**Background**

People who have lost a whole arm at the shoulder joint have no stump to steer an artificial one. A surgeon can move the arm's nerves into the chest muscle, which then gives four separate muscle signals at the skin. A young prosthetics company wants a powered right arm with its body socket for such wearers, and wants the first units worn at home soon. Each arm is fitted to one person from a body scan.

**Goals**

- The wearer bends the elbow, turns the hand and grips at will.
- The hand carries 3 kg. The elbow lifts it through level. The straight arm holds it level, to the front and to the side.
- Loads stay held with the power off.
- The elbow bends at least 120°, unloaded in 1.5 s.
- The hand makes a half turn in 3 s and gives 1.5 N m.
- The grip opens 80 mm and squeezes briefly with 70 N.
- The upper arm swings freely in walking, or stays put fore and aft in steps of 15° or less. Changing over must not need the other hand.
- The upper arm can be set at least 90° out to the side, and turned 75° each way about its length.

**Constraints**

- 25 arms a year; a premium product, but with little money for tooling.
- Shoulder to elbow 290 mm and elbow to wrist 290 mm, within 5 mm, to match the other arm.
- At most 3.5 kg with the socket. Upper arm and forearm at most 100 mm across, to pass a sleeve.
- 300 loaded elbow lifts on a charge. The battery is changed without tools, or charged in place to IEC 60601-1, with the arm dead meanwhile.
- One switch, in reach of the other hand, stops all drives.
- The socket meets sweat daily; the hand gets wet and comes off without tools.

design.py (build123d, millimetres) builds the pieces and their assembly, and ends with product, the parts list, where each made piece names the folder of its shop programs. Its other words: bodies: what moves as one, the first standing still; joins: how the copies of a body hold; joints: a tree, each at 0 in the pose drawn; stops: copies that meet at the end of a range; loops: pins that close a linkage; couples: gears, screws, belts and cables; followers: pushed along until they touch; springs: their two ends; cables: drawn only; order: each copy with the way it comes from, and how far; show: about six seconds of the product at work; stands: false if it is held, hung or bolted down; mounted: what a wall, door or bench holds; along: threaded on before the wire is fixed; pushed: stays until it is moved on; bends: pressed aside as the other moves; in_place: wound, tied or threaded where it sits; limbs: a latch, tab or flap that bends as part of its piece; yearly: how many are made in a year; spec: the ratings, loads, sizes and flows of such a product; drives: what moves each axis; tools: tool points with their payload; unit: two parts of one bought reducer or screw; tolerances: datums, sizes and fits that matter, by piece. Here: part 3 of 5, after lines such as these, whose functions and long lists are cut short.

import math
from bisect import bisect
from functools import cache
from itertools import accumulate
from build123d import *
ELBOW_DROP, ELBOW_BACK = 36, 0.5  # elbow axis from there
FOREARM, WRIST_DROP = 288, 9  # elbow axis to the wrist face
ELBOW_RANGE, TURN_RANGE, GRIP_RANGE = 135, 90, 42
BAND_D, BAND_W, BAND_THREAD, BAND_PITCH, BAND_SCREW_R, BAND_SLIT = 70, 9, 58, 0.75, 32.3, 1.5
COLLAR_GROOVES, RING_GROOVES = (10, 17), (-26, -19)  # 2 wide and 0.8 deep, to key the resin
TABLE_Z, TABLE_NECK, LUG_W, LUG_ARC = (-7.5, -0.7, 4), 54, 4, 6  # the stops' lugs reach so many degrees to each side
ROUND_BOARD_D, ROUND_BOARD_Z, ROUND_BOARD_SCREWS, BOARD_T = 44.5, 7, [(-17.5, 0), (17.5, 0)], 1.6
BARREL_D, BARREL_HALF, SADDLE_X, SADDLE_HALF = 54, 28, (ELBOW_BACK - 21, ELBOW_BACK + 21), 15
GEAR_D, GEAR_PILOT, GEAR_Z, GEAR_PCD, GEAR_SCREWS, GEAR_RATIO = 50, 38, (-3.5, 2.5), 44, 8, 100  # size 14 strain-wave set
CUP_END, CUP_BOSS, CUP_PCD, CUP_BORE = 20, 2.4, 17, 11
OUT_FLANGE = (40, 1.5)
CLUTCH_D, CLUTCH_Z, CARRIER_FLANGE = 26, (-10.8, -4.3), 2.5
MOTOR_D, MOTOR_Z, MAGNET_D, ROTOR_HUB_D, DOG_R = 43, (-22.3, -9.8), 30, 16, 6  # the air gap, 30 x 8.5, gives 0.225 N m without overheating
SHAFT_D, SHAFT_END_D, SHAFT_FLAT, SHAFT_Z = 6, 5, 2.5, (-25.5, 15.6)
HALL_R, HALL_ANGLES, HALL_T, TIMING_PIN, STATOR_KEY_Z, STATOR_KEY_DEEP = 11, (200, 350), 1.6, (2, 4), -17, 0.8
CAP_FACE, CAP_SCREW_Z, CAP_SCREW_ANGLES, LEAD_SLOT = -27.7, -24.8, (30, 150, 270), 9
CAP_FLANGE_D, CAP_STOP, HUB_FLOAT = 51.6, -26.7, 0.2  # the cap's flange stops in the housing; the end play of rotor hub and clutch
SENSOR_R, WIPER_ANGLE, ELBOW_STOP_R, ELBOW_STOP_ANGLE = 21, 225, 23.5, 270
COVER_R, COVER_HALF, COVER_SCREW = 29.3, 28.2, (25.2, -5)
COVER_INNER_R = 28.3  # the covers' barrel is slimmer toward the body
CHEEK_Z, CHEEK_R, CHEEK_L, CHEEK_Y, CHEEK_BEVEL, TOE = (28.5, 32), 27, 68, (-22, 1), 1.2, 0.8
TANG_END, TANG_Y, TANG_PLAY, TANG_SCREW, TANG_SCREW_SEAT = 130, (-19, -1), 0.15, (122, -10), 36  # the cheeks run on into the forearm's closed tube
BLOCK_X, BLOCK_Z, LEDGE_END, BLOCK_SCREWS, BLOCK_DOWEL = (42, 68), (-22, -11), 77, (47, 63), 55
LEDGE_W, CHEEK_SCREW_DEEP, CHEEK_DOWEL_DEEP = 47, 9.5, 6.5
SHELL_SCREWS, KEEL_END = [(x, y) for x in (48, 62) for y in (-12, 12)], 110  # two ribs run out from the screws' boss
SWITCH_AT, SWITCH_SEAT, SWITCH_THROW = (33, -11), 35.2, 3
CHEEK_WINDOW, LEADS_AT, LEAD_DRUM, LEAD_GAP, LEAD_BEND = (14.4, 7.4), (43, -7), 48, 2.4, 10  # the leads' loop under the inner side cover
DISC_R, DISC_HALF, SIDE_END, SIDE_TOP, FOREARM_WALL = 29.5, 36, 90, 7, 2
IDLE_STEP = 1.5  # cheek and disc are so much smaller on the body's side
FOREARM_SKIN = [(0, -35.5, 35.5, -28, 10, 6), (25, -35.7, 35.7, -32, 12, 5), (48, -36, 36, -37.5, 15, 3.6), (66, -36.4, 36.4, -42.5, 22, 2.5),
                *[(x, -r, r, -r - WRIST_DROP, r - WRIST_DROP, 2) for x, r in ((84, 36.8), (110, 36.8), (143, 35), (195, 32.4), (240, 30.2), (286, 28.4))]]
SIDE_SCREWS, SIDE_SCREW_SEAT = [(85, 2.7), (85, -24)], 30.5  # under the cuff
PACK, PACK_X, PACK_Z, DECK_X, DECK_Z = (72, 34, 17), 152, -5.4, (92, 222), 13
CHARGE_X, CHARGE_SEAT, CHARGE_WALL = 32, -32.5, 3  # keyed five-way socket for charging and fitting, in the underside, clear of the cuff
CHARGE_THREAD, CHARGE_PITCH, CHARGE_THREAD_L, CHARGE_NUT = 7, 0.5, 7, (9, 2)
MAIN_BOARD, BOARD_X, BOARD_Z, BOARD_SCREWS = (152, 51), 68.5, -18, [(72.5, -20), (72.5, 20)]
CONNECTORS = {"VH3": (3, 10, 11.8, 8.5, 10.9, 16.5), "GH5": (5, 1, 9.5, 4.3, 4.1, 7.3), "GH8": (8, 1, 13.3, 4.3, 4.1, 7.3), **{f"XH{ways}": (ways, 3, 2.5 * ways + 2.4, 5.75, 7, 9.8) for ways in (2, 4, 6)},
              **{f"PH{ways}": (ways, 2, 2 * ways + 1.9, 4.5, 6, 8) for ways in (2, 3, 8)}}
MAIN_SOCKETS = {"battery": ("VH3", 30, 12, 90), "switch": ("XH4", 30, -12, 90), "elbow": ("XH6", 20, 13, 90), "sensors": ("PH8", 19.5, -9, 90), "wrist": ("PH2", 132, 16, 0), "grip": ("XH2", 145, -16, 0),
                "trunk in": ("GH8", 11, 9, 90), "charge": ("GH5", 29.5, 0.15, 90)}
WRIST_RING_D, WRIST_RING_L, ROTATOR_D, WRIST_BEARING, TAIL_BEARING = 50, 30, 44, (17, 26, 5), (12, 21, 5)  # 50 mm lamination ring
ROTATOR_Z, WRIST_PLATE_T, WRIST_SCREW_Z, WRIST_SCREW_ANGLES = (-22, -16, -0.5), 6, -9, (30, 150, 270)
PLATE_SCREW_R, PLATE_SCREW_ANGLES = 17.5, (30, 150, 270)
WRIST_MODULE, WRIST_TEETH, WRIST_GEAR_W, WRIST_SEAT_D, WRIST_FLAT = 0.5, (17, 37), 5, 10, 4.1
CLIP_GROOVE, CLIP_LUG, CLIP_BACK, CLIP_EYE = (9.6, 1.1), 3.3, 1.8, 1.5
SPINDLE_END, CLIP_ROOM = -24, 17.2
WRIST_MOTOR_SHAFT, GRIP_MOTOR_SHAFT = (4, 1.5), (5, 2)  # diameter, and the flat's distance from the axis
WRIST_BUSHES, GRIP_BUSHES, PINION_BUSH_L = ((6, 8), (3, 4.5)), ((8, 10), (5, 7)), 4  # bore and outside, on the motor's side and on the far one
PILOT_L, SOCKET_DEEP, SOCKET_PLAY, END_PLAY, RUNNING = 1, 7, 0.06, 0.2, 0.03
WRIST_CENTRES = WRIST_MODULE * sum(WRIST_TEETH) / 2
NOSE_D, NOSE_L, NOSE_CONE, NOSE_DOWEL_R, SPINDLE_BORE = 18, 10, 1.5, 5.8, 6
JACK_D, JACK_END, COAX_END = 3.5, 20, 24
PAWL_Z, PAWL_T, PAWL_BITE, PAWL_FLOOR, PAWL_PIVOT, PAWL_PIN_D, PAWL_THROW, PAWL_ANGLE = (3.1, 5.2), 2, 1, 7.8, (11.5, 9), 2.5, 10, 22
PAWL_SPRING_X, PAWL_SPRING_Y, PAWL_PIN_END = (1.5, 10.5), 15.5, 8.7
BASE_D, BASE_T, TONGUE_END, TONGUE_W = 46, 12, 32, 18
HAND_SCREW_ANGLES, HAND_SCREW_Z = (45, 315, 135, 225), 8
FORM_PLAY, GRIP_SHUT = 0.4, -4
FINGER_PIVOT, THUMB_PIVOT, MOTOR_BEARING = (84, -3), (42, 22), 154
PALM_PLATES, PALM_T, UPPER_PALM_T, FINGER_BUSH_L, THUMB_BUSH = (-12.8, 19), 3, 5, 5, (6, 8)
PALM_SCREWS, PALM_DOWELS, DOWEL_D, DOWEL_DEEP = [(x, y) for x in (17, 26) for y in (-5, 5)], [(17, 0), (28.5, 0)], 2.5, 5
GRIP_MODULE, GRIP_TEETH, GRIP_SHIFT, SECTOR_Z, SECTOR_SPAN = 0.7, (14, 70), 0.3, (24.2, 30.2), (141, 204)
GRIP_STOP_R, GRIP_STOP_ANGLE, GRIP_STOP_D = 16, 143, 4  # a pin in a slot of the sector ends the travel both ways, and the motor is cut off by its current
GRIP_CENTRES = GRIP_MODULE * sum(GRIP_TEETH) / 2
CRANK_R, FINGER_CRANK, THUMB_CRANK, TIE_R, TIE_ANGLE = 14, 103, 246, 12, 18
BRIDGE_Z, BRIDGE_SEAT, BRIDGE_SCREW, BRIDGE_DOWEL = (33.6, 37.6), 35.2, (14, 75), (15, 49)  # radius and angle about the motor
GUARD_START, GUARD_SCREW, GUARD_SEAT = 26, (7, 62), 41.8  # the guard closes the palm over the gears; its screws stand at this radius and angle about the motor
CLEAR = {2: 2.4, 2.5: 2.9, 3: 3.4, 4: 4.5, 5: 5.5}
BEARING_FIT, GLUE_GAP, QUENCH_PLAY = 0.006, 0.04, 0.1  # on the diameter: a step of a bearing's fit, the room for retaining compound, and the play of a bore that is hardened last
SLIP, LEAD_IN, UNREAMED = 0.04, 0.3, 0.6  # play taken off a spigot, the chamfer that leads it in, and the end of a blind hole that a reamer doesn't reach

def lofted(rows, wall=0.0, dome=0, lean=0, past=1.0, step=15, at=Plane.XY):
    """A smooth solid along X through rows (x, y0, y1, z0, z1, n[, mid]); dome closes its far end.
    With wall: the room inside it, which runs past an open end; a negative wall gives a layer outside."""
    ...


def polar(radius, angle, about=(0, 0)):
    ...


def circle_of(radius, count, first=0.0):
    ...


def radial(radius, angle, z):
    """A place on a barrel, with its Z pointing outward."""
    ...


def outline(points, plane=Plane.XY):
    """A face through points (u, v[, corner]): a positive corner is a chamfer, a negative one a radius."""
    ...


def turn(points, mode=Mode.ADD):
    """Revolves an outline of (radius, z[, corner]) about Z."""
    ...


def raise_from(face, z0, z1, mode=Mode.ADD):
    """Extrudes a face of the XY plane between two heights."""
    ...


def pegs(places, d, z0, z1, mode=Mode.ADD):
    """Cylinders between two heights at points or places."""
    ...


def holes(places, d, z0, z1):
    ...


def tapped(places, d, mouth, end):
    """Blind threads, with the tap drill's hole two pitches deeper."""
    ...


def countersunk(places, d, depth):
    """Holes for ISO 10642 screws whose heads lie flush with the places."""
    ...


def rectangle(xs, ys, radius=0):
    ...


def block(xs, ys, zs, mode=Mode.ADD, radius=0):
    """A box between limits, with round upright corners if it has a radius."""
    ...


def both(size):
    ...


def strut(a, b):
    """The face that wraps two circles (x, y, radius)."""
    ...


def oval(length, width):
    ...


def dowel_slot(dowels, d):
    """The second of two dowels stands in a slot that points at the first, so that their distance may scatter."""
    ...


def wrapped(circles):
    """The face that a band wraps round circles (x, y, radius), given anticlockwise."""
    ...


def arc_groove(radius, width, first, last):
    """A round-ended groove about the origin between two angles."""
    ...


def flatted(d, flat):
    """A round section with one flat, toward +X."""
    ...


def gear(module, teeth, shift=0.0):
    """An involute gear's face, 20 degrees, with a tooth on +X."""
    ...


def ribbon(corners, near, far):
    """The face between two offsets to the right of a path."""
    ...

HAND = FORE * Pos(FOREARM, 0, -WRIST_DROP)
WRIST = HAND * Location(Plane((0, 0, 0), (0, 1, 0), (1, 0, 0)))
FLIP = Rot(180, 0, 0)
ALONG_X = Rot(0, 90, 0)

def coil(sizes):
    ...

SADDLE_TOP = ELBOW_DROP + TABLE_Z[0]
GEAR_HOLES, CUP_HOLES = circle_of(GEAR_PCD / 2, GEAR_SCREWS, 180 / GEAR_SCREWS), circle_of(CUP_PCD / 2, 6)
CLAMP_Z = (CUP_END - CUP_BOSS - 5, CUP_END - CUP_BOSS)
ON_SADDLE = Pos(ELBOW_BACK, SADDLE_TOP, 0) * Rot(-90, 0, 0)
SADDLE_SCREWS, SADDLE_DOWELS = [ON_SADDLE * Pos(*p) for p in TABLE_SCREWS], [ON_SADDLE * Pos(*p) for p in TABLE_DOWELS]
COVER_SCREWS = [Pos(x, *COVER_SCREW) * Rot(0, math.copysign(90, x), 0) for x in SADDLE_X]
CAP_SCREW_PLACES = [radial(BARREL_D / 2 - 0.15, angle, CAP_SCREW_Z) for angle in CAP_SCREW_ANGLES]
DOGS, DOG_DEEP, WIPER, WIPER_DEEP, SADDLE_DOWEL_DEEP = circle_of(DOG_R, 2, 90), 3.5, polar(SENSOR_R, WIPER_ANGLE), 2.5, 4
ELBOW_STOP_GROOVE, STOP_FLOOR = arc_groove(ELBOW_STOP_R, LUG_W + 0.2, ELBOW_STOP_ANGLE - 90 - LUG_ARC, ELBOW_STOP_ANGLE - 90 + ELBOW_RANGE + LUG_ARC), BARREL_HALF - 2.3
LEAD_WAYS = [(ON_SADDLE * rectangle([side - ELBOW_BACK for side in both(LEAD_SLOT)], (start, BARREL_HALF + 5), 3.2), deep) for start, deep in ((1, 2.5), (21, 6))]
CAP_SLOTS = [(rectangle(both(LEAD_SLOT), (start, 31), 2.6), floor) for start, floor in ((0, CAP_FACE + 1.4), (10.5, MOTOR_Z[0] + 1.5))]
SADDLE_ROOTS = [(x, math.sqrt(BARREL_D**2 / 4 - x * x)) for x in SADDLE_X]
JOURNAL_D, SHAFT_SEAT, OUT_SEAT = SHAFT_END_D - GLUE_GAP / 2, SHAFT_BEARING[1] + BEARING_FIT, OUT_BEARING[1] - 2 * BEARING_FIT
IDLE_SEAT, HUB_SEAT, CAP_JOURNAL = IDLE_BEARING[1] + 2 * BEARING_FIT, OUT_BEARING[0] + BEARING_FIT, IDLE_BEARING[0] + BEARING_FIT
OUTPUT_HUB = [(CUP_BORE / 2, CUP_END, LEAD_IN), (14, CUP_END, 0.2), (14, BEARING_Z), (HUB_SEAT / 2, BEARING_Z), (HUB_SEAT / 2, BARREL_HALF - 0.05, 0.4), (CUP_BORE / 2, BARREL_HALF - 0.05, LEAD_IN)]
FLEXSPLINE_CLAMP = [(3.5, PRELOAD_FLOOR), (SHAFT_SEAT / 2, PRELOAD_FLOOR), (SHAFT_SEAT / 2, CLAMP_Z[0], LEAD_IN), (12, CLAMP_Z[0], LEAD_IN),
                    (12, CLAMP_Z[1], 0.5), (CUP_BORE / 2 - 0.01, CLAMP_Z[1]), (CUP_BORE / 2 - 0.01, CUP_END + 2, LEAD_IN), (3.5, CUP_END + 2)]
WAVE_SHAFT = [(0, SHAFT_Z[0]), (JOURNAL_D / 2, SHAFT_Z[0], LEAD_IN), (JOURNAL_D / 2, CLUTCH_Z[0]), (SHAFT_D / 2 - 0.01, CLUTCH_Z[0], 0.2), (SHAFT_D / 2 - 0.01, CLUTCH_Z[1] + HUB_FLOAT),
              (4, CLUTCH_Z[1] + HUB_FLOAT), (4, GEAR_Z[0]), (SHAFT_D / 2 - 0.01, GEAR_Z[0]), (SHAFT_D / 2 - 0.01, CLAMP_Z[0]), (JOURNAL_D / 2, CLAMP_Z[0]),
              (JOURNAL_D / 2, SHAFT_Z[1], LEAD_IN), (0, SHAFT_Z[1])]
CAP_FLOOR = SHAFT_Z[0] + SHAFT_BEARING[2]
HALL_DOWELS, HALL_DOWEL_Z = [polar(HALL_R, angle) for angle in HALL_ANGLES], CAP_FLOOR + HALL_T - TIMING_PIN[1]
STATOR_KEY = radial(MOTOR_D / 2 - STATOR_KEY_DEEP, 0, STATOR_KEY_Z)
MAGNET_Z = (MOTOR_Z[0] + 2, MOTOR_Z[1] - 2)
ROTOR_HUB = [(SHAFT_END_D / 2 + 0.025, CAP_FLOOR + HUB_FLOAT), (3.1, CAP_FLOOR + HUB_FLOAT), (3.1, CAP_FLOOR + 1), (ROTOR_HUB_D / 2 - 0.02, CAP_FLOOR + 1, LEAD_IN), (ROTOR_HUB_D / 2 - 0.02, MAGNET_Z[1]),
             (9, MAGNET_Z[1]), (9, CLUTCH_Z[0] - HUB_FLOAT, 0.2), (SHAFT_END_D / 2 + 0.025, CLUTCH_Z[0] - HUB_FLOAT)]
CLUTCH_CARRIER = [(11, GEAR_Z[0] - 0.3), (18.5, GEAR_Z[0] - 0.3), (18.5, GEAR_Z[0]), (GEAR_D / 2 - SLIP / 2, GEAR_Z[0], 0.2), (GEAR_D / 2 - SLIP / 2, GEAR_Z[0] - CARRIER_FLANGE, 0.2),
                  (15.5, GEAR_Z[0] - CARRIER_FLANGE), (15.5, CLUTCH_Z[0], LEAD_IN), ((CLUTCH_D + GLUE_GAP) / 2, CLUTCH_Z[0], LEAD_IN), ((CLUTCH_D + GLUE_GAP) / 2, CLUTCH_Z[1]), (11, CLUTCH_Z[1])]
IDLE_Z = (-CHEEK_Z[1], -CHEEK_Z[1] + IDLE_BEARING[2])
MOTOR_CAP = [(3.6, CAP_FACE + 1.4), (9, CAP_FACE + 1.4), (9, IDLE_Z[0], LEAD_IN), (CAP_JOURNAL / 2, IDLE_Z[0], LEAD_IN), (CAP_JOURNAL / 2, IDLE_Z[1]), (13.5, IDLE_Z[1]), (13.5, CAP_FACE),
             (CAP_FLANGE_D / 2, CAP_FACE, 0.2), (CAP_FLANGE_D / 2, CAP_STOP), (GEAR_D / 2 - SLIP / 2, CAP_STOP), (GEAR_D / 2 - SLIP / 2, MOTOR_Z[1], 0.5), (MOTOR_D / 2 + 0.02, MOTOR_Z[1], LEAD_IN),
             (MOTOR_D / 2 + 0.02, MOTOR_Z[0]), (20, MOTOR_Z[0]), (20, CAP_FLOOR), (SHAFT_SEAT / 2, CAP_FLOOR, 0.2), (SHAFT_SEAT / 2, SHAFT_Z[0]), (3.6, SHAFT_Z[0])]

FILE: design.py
def make_elbow_housing():
    with BuildPart() as housing:
        pegs([(0, 0)], BARREL_D, -BARREL_HALF, BARREL_HALF)
        with BuildSketch() as saddle:
            Circle(BARREL_D / 2)
            add(outline([(SADDLE_X[0], 0), (SADDLE_X[1], 0), (SADDLE_X[1], SADDLE_TOP, 0.5), (SADDLE_X[0], SADDLE_TOP, 0.5)]))
            fillet([saddle.vertices().sort_by_distance(root)[0] for root in SADDLE_ROOTS], 6.5)
        extrude(saddle.sketch, SADDLE_HALF, both=True)
        holes([(0, 0)], GEAR_D, -BARREL_HALF, GEAR_Z[1])
        holes([(0, 0)], CAP_FLANGE_D + 0.2, -BARREL_HALF, CAP_STOP)
        holes([(0, 0)], GEAR_PILOT, GEAR_Z[1], CUP_END)
        holes([(0, 0)], OUT_SEAT, CUP_END, BARREL_HALF)
        holes([(0, 0)], OUT_FLANGE[0] + 0.4, BARREL_HALF - OUT_FLANGE[1], BARREL_HALF)
        tapped(GEAR_HOLES, 3, GEAR_Z[1], GEAR_Z[1] + 6.5)
        raise_from(ELBOW_STOP_GROOVE, STOP_FLOOR, BARREL_HALF, Mode.SUBTRACT)  # hard stops
        tapped(SADDLE_SCREWS[::2], 3, 0, -7)
        holes(SADDLE_SCREWS[1::2], 3, -12, 0)
        holes(SADDLE_DOWELS, 3, -SADDLE_DOWEL_DEEP - UNREAMED, 0)
        tapped(COVER_SCREWS, 3, 0, -6)
        for way, deep in LEAD_WAYS:
            extrude(way, deep, dir=(0, -1, 0), mode=Mode.SUBTRACT)
        countersunk(CAP_SCREW_PLACES, 2, 3)
    return housing.part


def elbow_cover(side):
    top = ELBOW_DROP - BAND_W / 2 - 0.6  # the band has room to be screwed down
    with BuildPart() as cover:
        for k in range(9):  # each section runs from the band's circle, without a crease, into the barrel
            z = COVER_HALF * (k / 4 - 1)
            chord = math.sqrt((BAND_D / 2 - 0.6) ** 2 - z * z)
            with BuildSketch(Plane.XY.offset(z)):
                add(wrapped([(0, 0, COVER_INNER_R + (COVER_R - COVER_INNER_R) * k / 8), (ELBOW_BACK + chord, top + 1, 0.3), (ELBOW_BACK - chord, top + 1, 0.3)]))
        loft()
        block((0.1 * side, 50 * side), (-40, top), (-40, 40), Mode.INTERSECT)
        holes([(0, 0)], BARREL_D + 0.4, -30, 30)
        block((SADDLE_X[0], SADDLE_X[1]), (0, 40), both(2 * SADDLE_HALF + 0.4), Mode.SUBTRACT)
        holes(SADDLE_ROOTS, 5, *both(2 * SADDLE_HALF + 0.4))
        holes([ON_SADDLE], TABLE_NECK + 0.5, -0.2, 5)
        block(both(LEAD_SLOT), (0, 40), (-30, 0), Mode.SUBTRACT)
        screw = COVER_SCREWS[side > 0]
        holes([screw], CLEAR[3], 0, 20)
        holes([screw], 6.2, 4, 20)
        block(sorted((screw.position.X + 4 * side, ELBOW_BACK + side * (TABLE_NECK / 2 + 0.5))), (COVER_SCREW[0], 40), [COVER_SCREW[1] + z for z in both(4.6)], Mode.SUBTRACT)
    return cover.part


def make_front_cover():
    return elbow_cover(1)


def make_rear_cover():
    return elbow_cover(-1)


def make_output_hub():
    with BuildPart() as hub:
        turn(OUTPUT_HUB)
        holes(CUP_HOLES, 4.2, CUP_END, BARREL_HALF)
    return hub.part


def make_flexspline_clamp():
    with BuildPart() as clamp:
        turn(FLEXSPLINE_CLAMP)
        holes(CUP_HOLES, 4, *CLAMP_Z)
    return clamp.part


def make_wave_shaft():
    with BuildPart() as shaft:
        turn(WAVE_SHAFT)
        block((SHAFT_FLAT, 5), both(10), (CLUTCH_Z[0], CLAMP_Z[0]), Mode.SUBTRACT)
    return shaft.part


def make_rotor_hub():
    with BuildPart() as hub:
        turn(ROTOR_HUB)
        holes(DOGS, 2, CLUTCH_Z[0] - DOG_DEEP - UNREAMED, CLUTCH_Z[0])
    return hub.part


def make_clutch_carrier():
    with BuildPart() as carrier:
        turn(CLUTCH_CARRIER)
        holes(GEAR_HOLES, CLEAR[3], CLUTCH_Z[0], GEAR_Z[0])
    return carrier.part


def make_motor_cap():
    with BuildPart() as cap:
        turn(MOTOR_CAP)
        for slot, floor in CAP_SLOTS:
            raise_from(slot, IDLE_Z[0], floor, Mode.SUBTRACT)
        holes([WIPER], 3, CAP_FACE, CAP_FACE + WIPER_DEEP + UNREAMED)
        tapped(CAP_SCREW_PLACES, 2, 0, -6.8)
        holes(HALL_DOWELS, TIMING_PIN[0], HALL_DOWEL_Z - UNREAMED, CAP_FLOOR)
        holes([STATOR_KEY], TIMING_PIN[0], 0, 6)
    return cap.part


def make_circular_spline():
    with BuildPart() as spline:
        turn([(18, GEAR_Z[0]), (GEAR_D / 2 - 0.01, GEAR_Z[0], LEAD_IN), (GEAR_D / 2 - 0.01, GEAR_Z[1], LEAD_IN), (GEAR_PILOT / 2 - 0.01, GEAR_Z[1]), (GEAR_PILOT / 2 - 0.01, GEAR_Z[1] + 2, 0.2), (18, GEAR_Z[1] + 2)])
        holes(GEAR_HOLES, 3.5, *GEAR_Z)
    return spline.part


def make_flexspline():
    with BuildPart() as cup:
        turn([(17.3, GEAR_Z[0]), (17.95, GEAR_Z[0]), (17.95, GEAR_Z[1] + 1), (17.7, GEAR_Z[1] + 1.5), (17.7, CUP_END - CUP_BOSS + 0.4, -1), (11.5, CUP_END - CUP_BOSS + 0.4), (11.5, CUP_END),
              (CUP_BORE / 2, CUP_END), (CUP_BORE / 2, CUP_END - CUP_BOSS), (17.3, CUP_END - CUP_BOSS, -0.6)])
        holes(CUP_HOLES, 4.5, CUP_END - CUP_BOSS, CUP_END)
    return cup.part


def make_wave_generator():
    with BuildPart() as wave:
        turn([(0, GEAR_Z[0]), (12.5, GEAR_Z[0]), (12.5, GEAR_Z[0] + 1), (15.8, GEAR_Z[0] + 1), (15.8, GEAR_Z[0]), (17.25, GEAR_Z[0], 0.2), (17.25, GEAR_Z[1], 0.2), (7, GEAR_Z[1]), (7, 9, 0.4), (0, 9)])
        raise_from(flatted(SHAFT_D, SHAFT_FLAT + 0.01), GEAR_Z[0], 9, Mode.SUBTRACT)
        holes([radial(7, 0, 6)], 3, -5, 1)
    return wave.part


def make_clutch_case():
    with BuildPart() as case:
        turn([(9.05, CLUTCH_Z[0]), (CLUTCH_D / 2, CLUTCH_Z[0], LEAD_IN), (CLUTCH_D / 2, CLUTCH_Z[1], LEAD_IN), (9.05, CLUTCH_Z[1])])
    return case.part


def make_clutch_core():
    with BuildPart() as core:
        pegs([(0, 0)], 18, *CLUTCH_Z)
        raise_from(flatted(SHAFT_D, SHAFT_FLAT + 0.01), *CLUTCH_Z, Mode.SUBTRACT)
        holes(DOGS, 2.1, CLUTCH_Z[0], CLUTCH_Z[0] + 3)
    return core.part


def make_elbow_stator():
    with BuildPart() as stator:
        turn([(MAGNET_D / 2 + 0.4, MAGNET_Z[0]), (16, MAGNET_Z[0]), (16, MOTOR_Z[0] + 0.3, -1), (19.5, MOTOR_Z[0] + 0.3, -1), (19.5, MAGNET_Z[0]), (20.5, MAGNET_Z[0]), (20.5, MOTOR_Z[0]), (MOTOR_D / 2, MOTOR_Z[0]),
              (MOTOR_D / 2, MAGNET_Z[1]), (19.5, MAGNET_Z[1]), (19.5, MOTOR_Z[1], -1), (16, MOTOR_Z[1], -1), (16, MAGNET_Z[1]), (MAGNET_D / 2 + 0.4, MAGNET_Z[1])])
        block((MOTOR_D / 2 - STATOR_KEY_DEEP - 0.3, MOTOR_D), both(TIMING_PIN[0] + SLIP), MOTOR_Z, Mode.SUBTRACT)
    return stator.part


def sleeve(bore, outside, z0, z1):
    with BuildPart() as ring:
        pegs([(0, 0)], outside, z0, z1)
        holes([(0, 0)], bore, z0, z1)
    return ring.part


def make_elbow_magnets():
    return sleeve(ROTOR_HUB_D, MAGNET_D, *MAGNET_Z)


def make_hall_board():
    with BuildPart() as ring:
        pegs([(0, 0)], 26.4, CAP_FLOOR, CAP_FLOOR + HALL_T)
        holes([(0, 0)], 17.4, CAP_FLOOR, CAP_FLOOR + HALL_T)
        holes(HALL_DOWELS, TIMING_PIN[0] + SLIP, CAP_FLOOR, CAP_FLOOR + HALL_T)
    return ring.part


def make_sensor_track():
    return sleeve(2 * SENSOR_R - 6, 2 * SENSOR_R + 6, 0, 0.5)


def make_sensor_wiper():  # its sprung tip is pressed in by half of its 1 mm
    with BuildPart() as wiper:
        turn([(0, -CHEEK_Z[0]), (1.48, -CHEEK_Z[0], 0.7), (1.48, CAP_FACE + WIPER_DEEP, 0.2), (0, CAP_FACE + WIPER_DEEP)])
    return wiper.part


def bearing(size, outer, flange=None):
    """One ring of a shielded ball bearing; the outer one includes balls and shields."""
    bore, outside, width = size
    parting = bore + (outside - bore) * 0.32
    with BuildPart() as ring:
        turn([(parting / 2 + 0.05, 0.3), (outside / 2 - (outside - bore) * 0.12, 0.3), (outside / 2 - (outside - bore) * 0.12, 0), (outside / 2, 0, 0.15), (outside / 2, width, 0.15),
              (outside / 2 - (outside - bore) * 0.12, width), (outside / 2 - (outside - bore) * 0.12, width - 0.3), (parting / 2 + 0.05, width - 0.3)] if outer
             else [(bore / 2, 0, 0.15), (parting / 2, 0), (parting / 2, width), (bore / 2, width, 0.15)])
        if flange:
            add(sleeve(outside - 1, flange[0], width - flange[1], width))
    return ring.part


# ---------------------------------------------------------------- forearm
BLOCK_MIDDLE = sum(BLOCK_Z) / 2
CHEEK_SCREWS = [(x, BLOCK_MIDDLE) for x in BLOCK_SCREWS]
# The lug's ends fit the groove's; its flanks run 0.5 clear of the walls
CHEEK_LUG = (arc_groove(ELBOW_STOP_R, LUG_W + 0.2, *(ELBOW_STOP_ANGLE + side * (LUG_ARC - 0.2) for side in (-1, 1)))
             & arc_groove(ELBOW_STOP_R, LUG_W - 0.8, ELBOW_STOP_ANGLE - 30, ELBOW_STOP_ANGLE + 30))
SWITCH_WINDOW, LEADS_WINDOW = (Pos(*at) * rectangle(*map(both, CHEEK_WINDOW), 3.2) for at in (SWITCH_AT, LEADS_AT))
SWITCH_LEAD_WAY = strut((SWITCH_AT[0] + 3, SWITCH_AT[1], 3.2), (LEADS_AT[0] + 4, LEADS_AT[1], 3.2))  # its wires stay in the cheek until they are past the elbow's cover
TANG_SCREWS = [Pos(TANG_SCREW[0], -side * TANG_SCREW_SEAT, TANG_SCREW[1]) * Rot(90 * side, 0, 0) for side in (1, -1)]
CHARGE_PLACE = Pos(CHARGE_X, 0, CHARGE_SEAT) * FLIP
JACK_WAY, JACK_WAY_Z = rectangle((BLOCK_X[0] - 4, LEDGE_END + 4), both(7.5), 3.2), BLOCK_Z[0] + 2.8  # the charging socket passes under the block as the shell is slid on
BLOCK_ENDS = [Pos(0, side * CHEEK_Z[0], BLOCK_MIDDLE) * Rot(-90 * side, 0, 0) for side in (-1, 1)]
SIDE_ON = Plane.XZ  # x along the forearm, y up, z to the outside


def cheek_outline(grow=0.0, radius=CHEEK_R):
    lower, upper = ([(0, root + out), (CHEEK_L, root + out, -3), (CHEEK_L + 10, tang + out, -6), (TANG_END + grow, tang + out, -3)] for root, tang, out in zip(CHEEK_Y, TANG_Y, (-grow, grow)))
    with BuildSketch() as shape:
        Circle(radius + grow)
        add(outline(lower + upper[::-1]))
        fillet(shape.vertices().filter_by(lambda v: v.X > 0 and abs(math.hypot(v.X, v.Y) - radius - grow) < 0.01 and v.Y != 0), 6)
    return shape.sketch


def make_drive_cheek():
    with BuildPart() as cheek:
        raise_from(cheek_outline(), *CHEEK_Z)
        chamfer(cheek.faces().sort_by(Axis.Z)[0].edges(), CHEEK_BEVEL)
        raise_from(CHEEK_LUG, BARREL_HALF - 2, CHEEK_Z[0])
        pegs([(0, 0)], 28, BARREL_HALF, CHEEK_Z[0])
        pegs([(0, 0)], CUP_BORE - SLIP, BARREL_HALF - 2, BARREL_HALF)
        holes(CUP_HOLES, 4.2, BARREL_HALF - 2, CHEEK_Z[1])
        holes([(BLOCK_DOWEL, BLOCK_MIDDLE)], 4, *CHEEK_Z)
        countersunk([(*p, CHEEK_Z[1]) for p in CHEEK_SCREWS], 4, 4)
        for window in (SWITCH_WINDOW, SWITCH_LEAD_WAY):
            raise_from(window, *CHEEK_Z, Mode.SUBTRACT)
        holes([TANG_SCREW], 3, *CHEEK_Z)
    return cheek.part


def make_idle_cheek():
    with BuildPart() as cheek:
        raise_from(cheek_outline(0, CHEEK_R - IDLE_STEP), -CHEEK_Z[1], -CHEEK_Z[0])
        chamfer(cheek.faces().sort_by(Axis.Z)[-1].edges(), CHEEK_BEVEL)
        holes([(0, 0)], IDLE_SEAT, -CHEEK_Z[1], 0)
        holes([(0, 0)], 2 * SENSOR_R + 6.4, -CHEEK_Z[0] - 0.5, 0)
        holes([(BLOCK_DOWEL, BLOCK_MIDDLE)], 4, -40, 0)
        countersunk([Pos(*p, -CHEEK_Z[1]) * FLIP for p in CHEEK_SCREWS], 4, 4)
        raise_from(LEADS_WINDOW, -CHEEK_Z[1], 0, Mode.SUBTRACT)
        holes([TANG_SCREW], 3, -CHEEK_Z[1], 0)
    return cheek.part


def make_cross_block():
    half = [(BLOCK_X[0], CHEEK_Z[0], 0), (BLOCK_X[1], CHEEK_Z[0], 0), (BLOCK_X[1], LEDGE_W / 2, -3.2), (LEDGE_END, LEDGE_W / 2, -2)]
    with BuildPart() as bar:
        raise_from(outline(half + [(x, -y, corner) for x, y, corner in half[::-1]]), BLOCK_Z[0], BOARD_Z)
        block(BLOCK_X, both(2 * CHEEK_Z[0]), (BOARD_Z, BLOCK_Z[1]))
        tapped([end * Pos(x, 0) for end in BLOCK_ENDS for x in BLOCK_SCREWS], 4, 0, -CHEEK_SCREW_DEEP)
        holes([end * Pos(BLOCK_DOWEL, 0) for end in BLOCK_ENDS], 4, -CHEEK_DOWEL_DEEP - UNREAMED, 0)
        holes(SHELL_SCREWS, 4, *BLOCK_Z)
        raise_from(JACK_WAY, BLOCK_Z[0], JACK_WAY_Z, Mode.SUBTRACT)
        holes(BOARD_SCREWS, 2.5, BLOCK_Z[0], BOARD_Z)
    return bar.part


@cache
def forearm_skin(wall=0.0):
    return lofted(FOREARM_SKIN, wall, step=9)

def crook(grow=0.0):
    """What the upper arm needs of the forearm when the elbow is fully bent."""
    bent = Rot(0, ELBOW_RANGE - 90, 0) * Pos(ELBOW_BACK, 0, ELBOW_DROP - BAND_W / 2 - 1)
    over = outline([(-40, SIDE_TOP - grow), (78 + grow / 2, SIDE_TOP - grow), (112 + grow / 2, 41 - grow), (-40, 41)], SIDE_ON.offset(-50))
    return Solid.extrude(over, (0, -100, 0)), bent * Solid.make_cone(BAND_D / 2 + 1 + grow, BAND_D / 2 + 6 + grow, 70, Plane((0, 0, -grow)))


def side_cover(side):
    """side is 1 for the outside of the arm, -1 for the inside."""
    across = lambda a, b: sorted((-side * a, -side * b))
    face, (rim, cheek) = Plane.XZ.offset(side * CHEEK_Z[0]), (radius - IDLE_STEP * (side < 0) for radius in (DISC_R, CHEEK_R))
    with BuildPart() as disc:
        turn([(0, CHEEK_Z[0]), (rim, CHEEK_Z[0]), (rim, DISC_HALF, -3 if side > 0 else -7), (0, DISC_HALF)])
    with BuildPart() as toe:  # it hooks behind the cheek's bevel and holds the disc's end
        turn([(cheek - TOE, CHEEK_Z[0]), (cheek + 1, CHEEK_Z[0]), (cheek + 1, CHEEK_Z[0] + TOE + 1.2), (cheek - TOE, CHEEK_Z[0] + 0.2)])
        block((-DISC_R, 0), both(12), (0, DISC_HALF), Mode.INTERSECT)
    screws = [Pos(x, -side * SIDE_SCREW_SEAT, z) * Rot(90 * side, 0, 0) for x, z in SIDE_SCREWS]
    with BuildPart() as cover:
        add(forearm_skin().cut(*crook()))
        block((0, SIDE_END), across(CHEEK_Z[0], 50), (-50, 40), Mode.INTERSECT)
        add(Rot(90 * side, 0, 0) * disc.part)
        for shift in (0, TOE):
            extrude(face * Pos(shift, 0) * cheek_outline(0.3, cheek), side * (CHEEK_Z[1] - CHEEK_Z[0] + 0.2), dir=(0, -1, 0), mode=Mode.SUBTRACT)
        add(Rot(90 * side, 0, 0) * toe.part)
        holes([Rot(90 * side, 0, 0)], LEAD_DRUM, CHEEK_Z[0], CHEEK_Z[1] + LEAD_GAP)
        holes(screws, 2.5, -3, 0)
        holes(screws, 4.8, 0, 8)
        if side > 0:
            for length, width, low, high in ((16.4, 8.4, SWITCH_SEAT, 40), (12.8, 5.8, 30, 40), (*CHEEK_WINDOW, CHEEK_Z[0], SWITCH_SEAT - 1.2)):
                ends = [(SWITCH_AT[0] + k * (length - width) / 2, SWITCH_AT[1], width / 2) for k in (-1, 1)]
                extrude(Plane.XZ.offset(low) * strut(*ends), high - low, dir=(0, -1, 0), mode=Mode.SUBTRACT)
        else:  # the leads' way from the drum to the cheek's window
            extrude(face * strut((10, -10, 11), (LEADS_AT[0] + 2, LEADS_AT[1], 5)), CHEEK_Z[1] - CHEEK_Z[0] + LEAD_GAP, dir=(0, 1, 0), mode=Mode.SUBTRACT)
    return cover.part


def make_outer_side_cover():
    return side_cover(1)


def make_inner_side_cover():
    return side_cover(-1)


def box(xs, ys, zs):
    return Solid.make_box(xs[1] - xs[0], ys[1] - ys[0], zs[1] - zs[0], Plane((xs[0], ys[0], zs[0])))


BAY = [(PACK_X - PACK[0] / 2 - 0.5, PACK_X + PACK[0] / 2 + 0.5), both(PACK[1] + 1)]
PLUG_HATCH = [(DECK_X[0] + 0.5, BAY[0][0] - 7), both(46)]  # the plugs of battery, switch and charging socket are reached through it
LIP_NOTCH = (4.5, 19.5)  # the crook's lip passes over the tallest sockets as the shell is slid on
MOTOR_HATCH = [(DECK_X[1] - 26, DECK_X[1] - 1), both(41)]  # the wrist's and the grip's plugs are reached through it
LATCH_W, LATCH_T = 12, 1.8
LATCHES = [(BAY[0][0] - 4, 1, 26.4), (BAY[0][1] + 4, -1, 22)]  # where the battery cover's arms hang, the way that they give, and their roots' height


def make_forearm_shell():
    wall, side = FOREARM_WALL, CHEEK_Z[0] - 0.2
    flats = lambda grow: [box((-5, SIDE_END + 0.2 + grow), ys, (-60, 50)) for ys in ((-60, -side + grow), (side - grow, 60))]
    axis = Plane((0, 0, -WRIST_DROP), z_dir=(1, 0, 0))
    screws = [Pos(x, -s * SIDE_SCREW_SEAT, z) * Rot(90 * s, 0, 0) for x, z in SIDE_SCREWS for s in (-1, 1)]
    inserts = [box((DECK_X[0] - wall, DECK_X[1] + wall), (-40, 40), (DECK_Z - wall, 40)), box((BAY[0][0] - 1.5, BAY[0][1] + 1.5), both(PACK[1] + 4), (PACK_Z - 1.5, DECK_Z)),
               box((BLOCK_X[0], BLOCK_X[1]), (-18, 18), (-60, BLOCK_Z[0])), Solid.make_cylinder(40, 40, axis.offset(FOREARM - WRIST_RING_L)),
               *(box((190, BOARD_X + MAIN_BOARD[0]), ys, (BOARD_Z - 2, BOARD_Z + BOARD_T + 2)) for ys in ((-40, -24), (24, 40))),
               *(Solid.make_cylinder(3, 9, Plane(p * Pos(0, 0, -7.5))) for p in screws), Solid.make_cylinder(8, 9, Plane(CHARGE_PLACE * Pos(0, 0, -CHARGE_WALL))),
               *(box((SIDE_END, TANG_END + 3), sorted((s * (side - wall), s * 40)), (TANG_Y[0] - 2.5, TANG_Y[1] + 2.5)) for s in (-1, 1)),
               *(Solid.extrude(outline([(BLOCK_X[1] - 1, BLOCK_Z[0] - 1), (KEEL_END, -45), (BLOCK_X[1] - 1, -45)], SIDE_ON.offset(y + wall / 2)), (0, wall, 0)) for _, y in SHELL_SCREWS[:2])]
    outside, room = forearm_skin().cut(*crook(), *flats(0)), forearm_skin(wall).cut(*crook(wall), *flats(wall), *inserts)
    with BuildPart() as shell:
        add(outside)
        add(room, mode=Mode.SUBTRACT)
        mouth = wrapped([(0, 0, COVER_R + 1), (52, -5, 1), (0, 45, 1)])
        extrude(SIDE_ON * mouth, 50, both=True, mode=Mode.SUBTRACT)
        block((-5, 22), (-50, 50), (-60, 50), Mode.SUBTRACT)
        block((0, BLOCK_X[1] + 0.3), (-50, 50), (BLOCK_Z[0], BLOCK_Z[1] + 0.3), Mode.SUBTRACT)
        block((0, BLOCK_DOWEL), (-50, 50), (BLOCK_Z[1], -5), Mode.SUBTRACT)  # ways for the leads
        block((0, BLOCK_DOWEL), (LIP_NOTCH[1] - 1, 50), (BLOCK_Z[1], -2.5), Mode.SUBTRACT)
        block(BLOCK_X, LIP_NOTCH, (-8, 0.6), Mode.SUBTRACT)
        for s in (-1, 1):
            block((SIDE_END, TANG_END + 1), sorted((s * side, s * (CHEEK_Z[1] + TANG_PLAY))), (TANG_Y[0] - TANG_PLAY, TANG_Y[1] + TANG_PLAY), Mode.SUBTRACT)
        countersunk(TANG_SCREWS, 3, 11)
        holes([CHARGE_PLACE], CHARGE_THREAD + 0.3, -CHARGE_WALL, 0)
        holes([CHARGE_PLACE], 11, 0, 6)
        block((DECK_X[0], DECK_X[1]), (-50, 50), (DECK_Z, 50), Mode.SUBTRACT)
        block(*BAY, (PACK_Z, DECK_Z), Mode.SUBTRACT, 2)
        for hatch in (PLUG_HATCH, MOTOR_HATCH):
            block(*hatch, (0, DECK_Z), Mode.SUBTRACT)
        holes([Pos(0, 0, WRIST_CENTRES) * Location(axis)], 18, DECK_X[1] - 2, DECK_X[1] + wall + 1)  # the wrist's motor
        block((DECK_X[1] - 2, DECK_X[1]), both(14), (0, DECK_Z), Mode.SUBTRACT)
        block((PLUG_HATCH[0][1], BAY[0][0] + 1), (LATCH_W / 2, 17.2), (-2, DECK_Z), Mode.SUBTRACT)  # way for the battery's lead
        for x, way, _ in LATCHES:
            block(sorted((x - way * 0.7, x + way * 2.3)), both(LATCH_W + 0.6), (DECK_Z - 3, DECK_Z), Mode.SUBTRACT)
        block((0, BOARD_X + MAIN_BOARD[0] + 0.5), both(MAIN_BOARD[1] + 0.5), (BOARD_Z - 0.15, BOARD_Z + BOARD_T + 0.15), Mode.SUBTRACT)
        holes([Location(axis)], WRIST_RING_D + 0.2, FOREARM - WRIST_RING_L - 1, FOREARM)
        holes(SHELL_SCREWS, CLEAR[4], -60, BLOCK_Z[0])
        holes(SHELL_SCREWS, 8.2, -60, BLOCK_Z[0] - 8)
        holes(screws, 1.8, -8, 0)
        countersunk([Pos(FOREARM, 0, -WRIST_DROP) * HAND.inverse() * WRIST * radial(28.2, angle, WRIST_SCREW_Z) for angle in WRIST_SCREW_ANGLES], 3, 5)
    return shell.part


def make_battery_cover():
    room = forearm_skin(FOREARM_WALL) & box((LATCHES[0][0] + 2.5, DECK_X[1] - 7), both(PACK[1]), (0, 50))
    pockets = [forearm_skin(FOREARM_WALL) & box((x - 3, x + 3), both(LATCH_W + 2), (0, 50)) for x, *_ in LATCHES]
    with BuildPart() as cover:
        add(forearm_skin() - crook()[0])
        block((DECK_X[0] + 0.2, DECK_X[1] - 0.2), (-50, 50), (DECK_Z, 50), Mode.INTERSECT)
        add(room.fuse(*pockets), mode=Mode.SUBTRACT)
        for x, way, root in LATCHES:
            low = DECK_Z - FOREARM_WALL + 0.15  # the barb has a ramp on both sides: the cover is pressed on and prised off
            back = x + way * (LATCH_T - 0.5)
            arm = [(back, root), (x - way * 0.5, root), (x - way * 0.5, low), (x - way * 1.4, low - 0.9), (x - way * 0.3, low - 2.9), (back, low - 2.9)]
            extrude(outline(arm, SIDE_ON), LATCH_W / 2, both=True)
        for side in (-1, 1):  # notches for the fingernails
            block((PACK_X + 22, PACK_X + 36), (side * 21, side * 30), (DECK_Z, DECK_Z + 1.5), Mode.SUBTRACT)
        for x in (PACK_X - 20, PACK_X + 20):
            block((x - 0.75, x + 0.75), both(PACK[1]), (PACK_Z + PACK[2], DECK_Z + 5))
    return cover.part


def make_battery():
    with BuildPart() as pack:
        block(both(PACK[0]), both(PACK[1]), (0, PACK[2]))
        fillet(pack.edges(), 2.5)
        extrude(SIDE_ON * ribbon([(-16, PACK[2] - 0.5), (-10, PACK[2] + 3, 5), (15, PACK[2] + 6)], 0, 0.5), 9, both=True)  # pull tab
    return pack.part


def make_main_board():
    with BuildPart() as board:
        block((0, MAIN_BOARD[0]), both(MAIN_BOARD[1]), (0, BOARD_T), radius=2)
        holes([(x - BOARD_X, y) for x, y in BOARD_SCREWS], 2.7, 0, BOARD_T)
        holes([(MAIN_SOCKETS["battery"][1] - 0.55, MAIN_SOCKETS["battery"][2] + k * 3.96) for k in (-1, 0, 1)], 1.7, 0, BOARD_T)  # JST VH pins
    return board.part


@cache
def socket(kind):
    """A shrouded header with a keyway."""
    length, width, high = CONNECTORS[kind][2:5]
    with BuildPart() as header:
        block(both(length), both(width), (0, high))
        block(both(length - 1.2), both(width - 1.2), (1.5, high), Mode.SUBTRACT)
        block(both(1.6), (0, width), (2.5, high), Mode.SUBTRACT)
    return header.part


@cache
def plug(kind):
    length, width, high, top = CONNECTORS[kind][2:]
    with BuildPart() as housing:
        block(both(length - 1.3), both(width - 1.3), (1.5, high))
        block(both(1.5), (0, width / 2), (2.6, high))
        block(both(length), both(width), (high, top))
    return housing.part


def make_charge_jack():
    with BuildPart() as jack:
        turn([(0, -13), (2.9, -13), (2.9, -CHARGE_THREAD_L), (CHARGE_THREAD / 2, -CHARGE_THREAD_L), (CHARGE_THREAD / 2, 0), (4.5, 0), (4.5, 1, 0.3), (2.5, 1), (2.5, -6), (0, -6)])
        block((0, 3), both(1), (-4, 1), Mode.SUBTRACT)  # keyway
        holes(circle_of(1.2, 5), 0.5, -9, -6)
    return jack.part


def make_jack_nut():
    with BuildPart() as nut:
        with BuildSketch():
            RegularPolygon(CHARGE_NUT[0] / 2, 6, major_radius=False, rotation=30)
            Circle(CHARGE_THREAD / 2, mode=Mode.SUBTRACT)
        extrude(amount=CHARGE_NUT[1])
    return nut.part


def make_power_switch():
    with BuildPart() as switch:
        raise_from(oval(16, 8), 0, 0.9)
        raise_from(oval(12.6, 5.6), -6, 0)
        extrude(outline([(-6.8, -1.25), (6.8, -1.25), (6, -3), (-6, -3)], Plane.XZ), 0.8, both=True)
        block((-2 - SWITCH_THROW / 2, 2 + SWITCH_THROW / 2), both(3), (-2.5, 1), Mode.SUBTRACT)
        block((-3 - SWITCH_THROW / 2, 3 + SWITCH_THROW / 2), both(4), (-2.5, -1.5), Mode.SUBTRACT)
    return switch.part


def make_power_slider():
    with BuildPart() as slider:
        block(both(4), both(2.9), (-2, 2))
        block(both(6), both(3.9), (-2.45, -1.55))
    return slider.part


# ---------------------------------------------------------------- wrist
WRIST_MOTOR = (0, WRIST_CENTRES)
WRIST_MOTOR_SCREWS = [(x, WRIST_CENTRES) for x in (-6.5, 6.5)]
WRIST_PLATE_Z = ROTATOR_Z[0] - WRIST_PLATE_T
WRIST_PLATE_HOLES, WRIST_PLATE_DOWELS = [polar(PLATE_SCREW_R, angle) for angle in PLATE_SCREW_ANGLES], circle_of(PLATE_SCREW_R, 2)
WRIST_GEAR_Z = ROTATOR_Z[1] - 0.5 - WRIST_GEAR_W
WRIST_SEATS = (ROTATOR_Z[1], ROTATOR_Z[2] - WRIST_BEARING[2])
PINION_ROOM = strut((0, 0, 5.5), (*WRIST_MOTOR, 5.5))
NOSE_DOWELS, CLIP_FLOOR = circle_of(NOSE_DOWEL_R, 2), SPINDLE_END - 0.3
SPINDLE_SEAT, TAIL_JOURNAL = (bore + BEARING_FIT for bore, _, _ in (WRIST_BEARING, TAIL_BEARING))
ROTATOR_SEAT, TAIL_SEAT = (outside - 2 * BEARING_FIT for _, outside, _ in (WRIST_BEARING, TAIL_BEARING))
TAIL_SHOULDER = WRIST_SEATS[0] + TAIL_BEARING[2]
CLIP_DEEP = (WRIST_SEAT_D - CLIP_GROOVE[0]) / 2
WRIST_GEAR_TIP = WRIST_MODULE * (WRIST_TEETH[1] / 2 + 1)
WRIST_GEAR = [(WRIST_FLAT - 0.1, 0), (WRIST_GEAR_TIP, 0), (WRIST_GEAR_TIP, WRIST_GEAR_W), (7, WRIST_GEAR_W), (7, WRIST_GEAR_W + 0.5), (WRIST_FLAT - 0.1, WRIST_GEAR_W + 0.5)]
# module, teeth, profile shift, bushes, motor's shaft; then the teeth's two faces and the far end, from the gearhead's face
WRIST_PINION = (WRIST_MODULE, WRIST_TEETH[0], 0, WRIST_BUSHES, WRIST_MOTOR_SHAFT, [z - WRIST_PLATE_Z for z in (ROTATOR_Z[0] + END_PLAY, ROTATOR_Z[1] - END_PLAY, ROTATOR_Z[1] + PINION_BUSH_L)])
GRIP_PINION = (GRIP_MODULE, GRIP_TEETH[0], GRIP_SHIFT, GRIP_BUSHES, GRIP_MOTOR_SHAFT, [z - PALM_PLATES[1] for z in (*SECTOR_Z, BRIDGE_Z[1])])
SOCKET_Z = (PILOT_L + END_PLAY, PILOT_L + END_PLAY + SOCKET_DEEP)
WRIST_RING = [(ROTATOR_D / 2, -WRIST_RING_L, 0.5), (WRIST_RING_D / 2, -WRIST_RING_L, 0.5), *[(WRIST_RING_D / 2 - deep, z + dz) for z in RING_GROOVES for deep, dz in ((0, 0), (0.8, 0), (0.8, 2), (0, 2))],
              (WRIST_RING_D / 2, -2), (28, -2), (28, 0, 0.5), (ROTATOR_D / 2, 0, 0.5)]
ROTATOR_HOUSING = [(TAIL_SEAT / 2, ROTATOR_Z[0], LEAD_IN), (ROTATOR_D / 2 - SLIP / 2, ROTATOR_Z[0], 0.5), (ROTATOR_D / 2 - SLIP / 2, ROTATOR_Z[2], LEAD_IN), (ROTATOR_SEAT / 2, ROTATOR_Z[2], LEAD_IN),
                   (ROTATOR_SEAT / 2, WRIST_SEATS[1]), (11.8, WRIST_SEATS[1]), (11.8, TAIL_SHOULDER + 3), (9.3, TAIL_SHOULDER + 3), (9.3, TAIL_SHOULDER), (TAIL_SEAT / 2, TAIL_SHOULDER)]
WRIST_SPINDLE = [(SPINDLE_BORE / 2, SPINDLE_END), (WRIST_SEAT_D / 2 - 0.03, SPINDLE_END, 0.2), *[(WRIST_SEAT_D / 2 - deep, WRIST_GEAR_Z + dz) for deep, dz in ((0.03, -CLIP_GROOVE[1]), (CLIP_DEEP, -CLIP_GROOVE[1]), (CLIP_DEEP, 0), (0.03, 0))],
                 (WRIST_SEAT_D / 2 - 0.03, ROTATOR_Z[1] + 0.3), (TAIL_JOURNAL / 2, ROTATOR_Z[1] + 0.3, LEAD_IN), (TAIL_JOURNAL / 2, TAIL_SHOULDER), (7, TAIL_SHOULDER), (7, WRIST_SEATS[1] - 0.5),
                 (SPINDLE_SEAT / 2, WRIST_SEATS[1] - 0.5, LEAD_IN), (SPINDLE_SEAT / 2, ROTATOR_Z[2]), (9.9, ROTATOR_Z[2]), (9.9, 0.6), (NOSE_D / 2 - SLIP / 2, 0.6),
                 *[(NOSE_D / 2 - deep, PAWL_Z[k]) for deep, k in ((SLIP / 2, 0), (PAWL_BITE, 0), (PAWL_BITE, 1), (SLIP / 2, 1))], (NOSE_D / 2 - SLIP / 2, NOSE_L, NOSE_CONE), (SPINDLE_BORE / 2, NOSE_L)]
HAND_BASE = [(NOSE_D / 2, 0.6, 0.4), (BASE_D / 2, 0.6, 0.4), (BASE_D / 2, TONGUE_END), (3, TONGUE_END), (3, NOSE_L + 0.3), (NOSE_D / 2, NOSE_L + 0.3)]
LATCH, PAWL_MIDDLE, PAWL_EDGE = Rot(0, 0, PAWL_ANGLE), sum(PAWL_Z) / 2, NOSE_D / 2 - PAWL_BITE + 0.05
# The pawl's toe rests on the slit's floor, and its heel meets the floor when the tail is pressed.
PAWL_HEEL = tuple((Pos(*PAWL_PIVOT) * Rot(0, 0, -PAWL_THROW) * Pos(PAWL_FLOOR - PAWL_PIVOT[0], 11)).position)[:2]
PAWL = [(PAWL_FLOOR, -8), (12.5, -8, -2), (15.5, PAWL_PIVOT[1], -6), (14.5, 25, -1.5), (6.5, 28.2, -1.2), (5.8, 25, -0.8), (PAWL_HEEL[0] + 0.7, 23), PAWL_HEEL, (PAWL_SPRING_X[1], PAWL_SPRING_Y + 2),
        *[(PAWL_SPRING_X[1] - pip, PAWL_SPRING_Y + dy) for pip, dy in ((0, 0.4), (1, 0.3), (1, -0.3), (0, -0.4))], (PAWL_SPRING_X[1], PAWL_SPRING_Y - 2), (PAWL_EDGE + 0.3, PAWL_PIVOT[1] + 1.5), (PAWL_EDGE, PAWL_PIVOT[1] - 2),
        (PAWL_EDGE, -5), (PAWL_FLOOR, -6)]
PAWL_PIN, PAWL_SPRING_SEAT = LATCH * Pos(*PAWL_PIVOT), LATCH * Pos(PAWL_SPRING_X[0], PAWL_SPRING_Y, PAWL_MIDDLE) * ALONG_X
PAWL_SPRING = {"wire": 0.45, "outer": 3.2, "active_coils": 10, "free_length": 12.5, "fitted_length": PAWL_SPRING_X[1] - PAWL_SPRING_X[0]}


def make_wrist_ring():
    with BuildPart() as ring:
        turn(WRIST_RING)
        holes([radial(WRIST_RING_D / 2, angle, WRIST_SCREW_Z) for angle in WRIST_SCREW_ANGLES], CLEAR[3], -5, 1)
    return ring.part


def make_rotator_housing():
    with BuildPart() as housing:
        turn(ROTATOR_HOUSING)
        raise_from(PINION_ROOM, ROTATOR_Z[0], ROTATOR_Z[1], Mode.SUBTRACT)
        holes([WRIST_MOTOR], WRIST_BUSHES[1][1], ROTATOR_Z[1], ROTATOR_Z[1] + PINION_BUSH_L + UNREAMED)
        tapped(WRIST_PLATE_HOLES, 3, ROTATOR_Z[0], ROTATOR_Z[0] + 7)
        holes(WRIST_PLATE_DOWELS, DOWEL_D, ROTATOR_Z[0], ROTATOR_Z[0] + DOWEL_DEEP + UNREAMED)
        tapped([radial(ROTATOR_D / 2, angle, WRIST_SCREW_Z) for angle in WRIST_SCREW_ANGLES], 3, 0, -6.5)
    return housing.part


def make_rotator_plate():
    with BuildPart() as plate:
        pegs([(0, 0)], ROTATOR_D - 0.4, WRIST_PLATE_Z, ROTATOR_Z[0])
        holes([(0, 0)], 8, WRIST_PLATE_Z, ROTATOR_Z[0])
        holes([(0, 0)], CLIP_ROOM, CLIP_FLOOR, ROTATOR_Z[0])
        holes([WRIST_MOTOR], WRIST_BUSHES[0][1], WRIST_PLATE_Z, ROTATOR_Z[0])
        holes(WRIST_PLATE_DOWELS[:1], DOWEL_D, WRIST_PLATE_Z, ROTATOR_Z[0])
        raise_from(dowel_slot(WRIST_PLATE_DOWELS, DOWEL_D), WRIST_PLATE_Z, ROTATOR_Z[0], Mode.SUBTRACT)
        holes(WRIST_PLATE_HOLES, CLEAR[3], WRIST_PLATE_Z, ROTATOR_Z[0])
        countersunk([(*p, ROTATOR_Z[0]) for p in WRIST_MOTOR_SCREWS], 2, WRIST_PLATE_T)
    return plate.part


def make_wrist_spindle():
    with BuildPart() as spindle:
        turn(WRIST_SPINDLE)
        block((WRIST_FLAT, 8), both(WRIST_SEAT_D), (SPINDLE_END, ROTATOR_Z[1] + 0.1), Mode.SUBTRACT)
        holes(NOSE_DOWELS, 2.6, NOSE_L - 4, NOSE_L)
    return spindle.part


def pinion_blank(module, teeth, shift, bushes, shaft, levels, stock=0.0):
    """A pinion's half section before it is hobbed; stock is left on its journals."""
    (near, far), tip, (low, high, end) = ((bore - RUNNING) / 2 + stock for bore, _ in bushes), module * (teeth / 2 + 1 + shift), levels
    return [(0, SOCKET_Z[0]), (near, SOCKET_Z[0], 0.2), (near, low), (tip, low), (tip, high), (far, high), (far, end, LEAD_IN), (0, end)]


def shaft_socket(d, flat):
    face = flatted(d + SOCKET_PLAY, flat + SOCKET_PLAY / 2)
    return face.fillet_2d(0.8, face.vertices())


def pinion(module, teeth, shift, bushes, shaft, levels):
    with BuildPart() as wheel:
        turn(pinion_blank(module, teeth, shift, bushes, shaft, levels))
        raise_from(gear(module, teeth, shift), 0, levels[-1], Mode.INTERSECT)
        raise_from(shaft_socket(*shaft), *SOCKET_Z, Mode.SUBTRACT)
    return wheel.part


def make_wrist_gear():
    with BuildPart() as wheel:
        turn(WRIST_GEAR)
        raise_from(gear(WRIST_MODULE, WRIST_TEETH[1]), 0, WRIST_GEAR_W + 1, Mode.INTERSECT)
        raise_from(flatted(WRIST_SEAT_D, WRIST_FLAT + 0.02), 0, WRIST_GEAR_W + 1, Mode.SUBTRACT)
    return wheel.part


def make_wrist_pinion():
    return pinion(*WRIST_PINION)


def gearmotor(d, gear_length, length, pilot, screws):
    """A planetary gearmotor's case, with its face on z = 0."""
    with BuildPart() as case:
        turn([(0, -length), (d / 2 - 0.2, -length, 0.6), (d / 2 - 0.2, -gear_length), (d / 2, -gear_length, 0.2), (d / 2, 0, 0.2), (pilot / 2 - 0.02, 0), (pilot / 2 - 0.02, PILOT_L, 0.2), (2.6, PILOT_L), (2.6, -6), (0, -6)])
        holes(screws, 2, -5, 0)
    return case.part


def output_shaft(d, flat):
    with BuildPart() as shaft:
        pegs([(0, 0)], 5.1, -5.9, PILOT_L)
        raise_from(flatted(d, flat), PILOT_L, SOCKET_Z[1] - 0.4)
    return shaft.part


def make_circlip():
    bore = CLIP_GROOVE[0] / 2
    with BuildPart() as clip:
        with BuildSketch(Plane.XY.offset(0.02)):
            with Locations((-0.4, 0)):
                Circle(bore + CLIP_BACK - 0.4)
            add(arc_groove(bore + CLIP_LUG / 2 - 0.1, CLIP_LUG + 0.2, -20, 20))
            Circle(bore, mode=Mode.SUBTRACT)
            add(rectangle((0, 10), both(1)), mode=Mode.SUBTRACT)
        extrude(amount=0.96)
        holes([polar(bore + CLIP_LUG / 2, angle) for angle in (-19, 19)], CLIP_EYE, 0, 1)
    return clip.part


def make_coax_plug():  # it stands still in the hollow spindle
    with BuildPart() as plug:
        turn([(0, WRIST_PLATE_Z - 12), (4, WRIST_PLATE_Z - 12, 0.5), (4, WRIST_PLATE_Z - 1), (5, WRIST_PLATE_Z - 1), (5, WRIST_PLATE_Z), (3.98, WRIST_PLATE_Z), (3.98, CLIP_FLOOR - 0.2, 0.3),
              (2.5, CLIP_FLOOR - 0.2), (2.5, NOSE_L, 0.3), (JACK_D / 2, NOSE_L), (JACK_D / 2, JACK_END, 0.7), (0, JACK_END)])
    return plug.part


def make_coax_socket():  # it turns with the hand, and comes off with it
    with BuildPart() as socket:
        outside = (SPINDLE_BORE - GLUE_GAP) / 2
        turn([(JACK_D / 2 + 0.03, NOSE_L + 0.3, 0.4), (outside, NOSE_L + 0.3, 0.2), (outside, COAX_END, 0.3), (0, COAX_END), (0, JACK_END + 0.3), (JACK_D / 2 + 0.03, JACK_END + 0.3)])
    return socket.part


def make_pawl():
    with BuildPart() as pawl:
        raise_from(outline(PAWL), *both(PAWL_T))
        holes([PAWL_PIVOT], PAWL_PIN_D + QUENCH_PLAY, *both(PAWL_T))
    return pawl.part


def make_pawl_spring():
    return coil(PAWL_SPRING)


# ---------------------------------------------------------------- hand
GRIP_MOTOR = polar(GRIP_CENTRES, MOTOR_BEARING, FINGER_PIVOT)
GRIP_MOTOR_SCREWS = [polar(8.5, angle, GRIP_MOTOR) for angle in (0, 120, 240)]
LINK_ENDS = [polar(CRANK_R, FINGER_CRANK, FINGER_PIVOT), polar(CRANK_R, THUMB_CRANK, THUMB_PIVOT)]
TIE_PIN, GRIP_STOP = polar(TIE_R, TIE_ANGLE, FINGER_PIVOT), polar(GRIP_STOP_R, GRIP_STOP_ANGLE, FINGER_PIVOT)
STOP_SLOT = arc_groove(GRIP_STOP_R, GRIP_STOP_D + 0.2, *(GRIP_STOP_ANGLE - MOTOR_BEARING + end for end in (GRIP_SHUT + 0.3, GRIP_RANGE - 0.3)))
BRIDGE_SCREWS, BRIDGE_DOWELS = ([polar(radius, angle + half, GRIP_MOTOR) for half in (0, 180)] for radius, angle in (BRIDGE_SCREW, BRIDGE_DOWEL))
BRIDGE_LEGS = [((*dowel, 2.8), (*screw, 4)) for dowel, screw in zip(BRIDGE_DOWELS, BRIDGE_SCREWS)]
UPPER_CORNER = (BRIDGE_DOWELS[0][0] - 3, BRIDGE_DOWELS[0][1], 7)
GUARD_SCREWS = [polar(GUARD_SCREW[0], GUARD_SCREW[1] + half, GRIP_MOTOR) for half in (0, 180)]
LINK_EYE = [(GRIP_MOTOR[0] + dx, GRIP_MOTOR[1] + 0.4) for dx in (1, -10)]  # the pinion's journal passes through the link
PALM_TOP, THUMB_Z = PALM_PLATES[1] + UPPER_PALM_T, [z - 0.1 for z in SECTOR_Z]
TONGUE = rectangle(both(TONGUE_W), (PALM_PLATES[0] + PALM_T, PALM_PLATES[1]))
TONGUE_SCREWS, TONGUE_DOWELS = ([WRIST.inverse() * HAND * Pos(x, y, z) * face for z, face in ((PALM_PLATES[0] + PALM_T, FLIP), (PALM_PLATES[1], Pos())) for x, y in spots] for spots in (PALM_SCREWS, PALM_DOWELS))


def make_hand_base():
    with BuildPart() as base:
        turn(HAND_BASE)
        holes([(0, 0)], 60, BASE_T, TONGUE_END)
        raise_from(TONGUE, BASE_T, TONGUE_END)
        holes([(0, 0)], SPINDLE_BORE, 0, TONGUE_END)
        tapped(TONGUE_SCREWS, 3, 0, -6)
        holes(TONGUE_DOWELS, DOWEL_D, -DOWEL_DEEP - UNREAMED, 0)
        raise_from(LATCH * rectangle((PAWL_FLOOR, BASE_D), both(BASE_D)), *PAWL_Z, Mode.SUBTRACT)
        holes([PAWL_PIN], PAWL_PIN_D, 0, PAWL_PIN_END + UNREAMED)
        holes([PAWL_SPRING_SEAT], PAWL_SPRING["outer"] + 0.3, 0, BASE_D)
        holes(NOSE_DOWELS, 2.5, NOSE_L, NOSE_L + 4.8 + UNREAMED)
        tapped([radial(BASE_D / 2, angle, HAND_SCREW_Z) for angle in HAND_SCREW_ANGLES], 3, 0, -6)
    return base.part
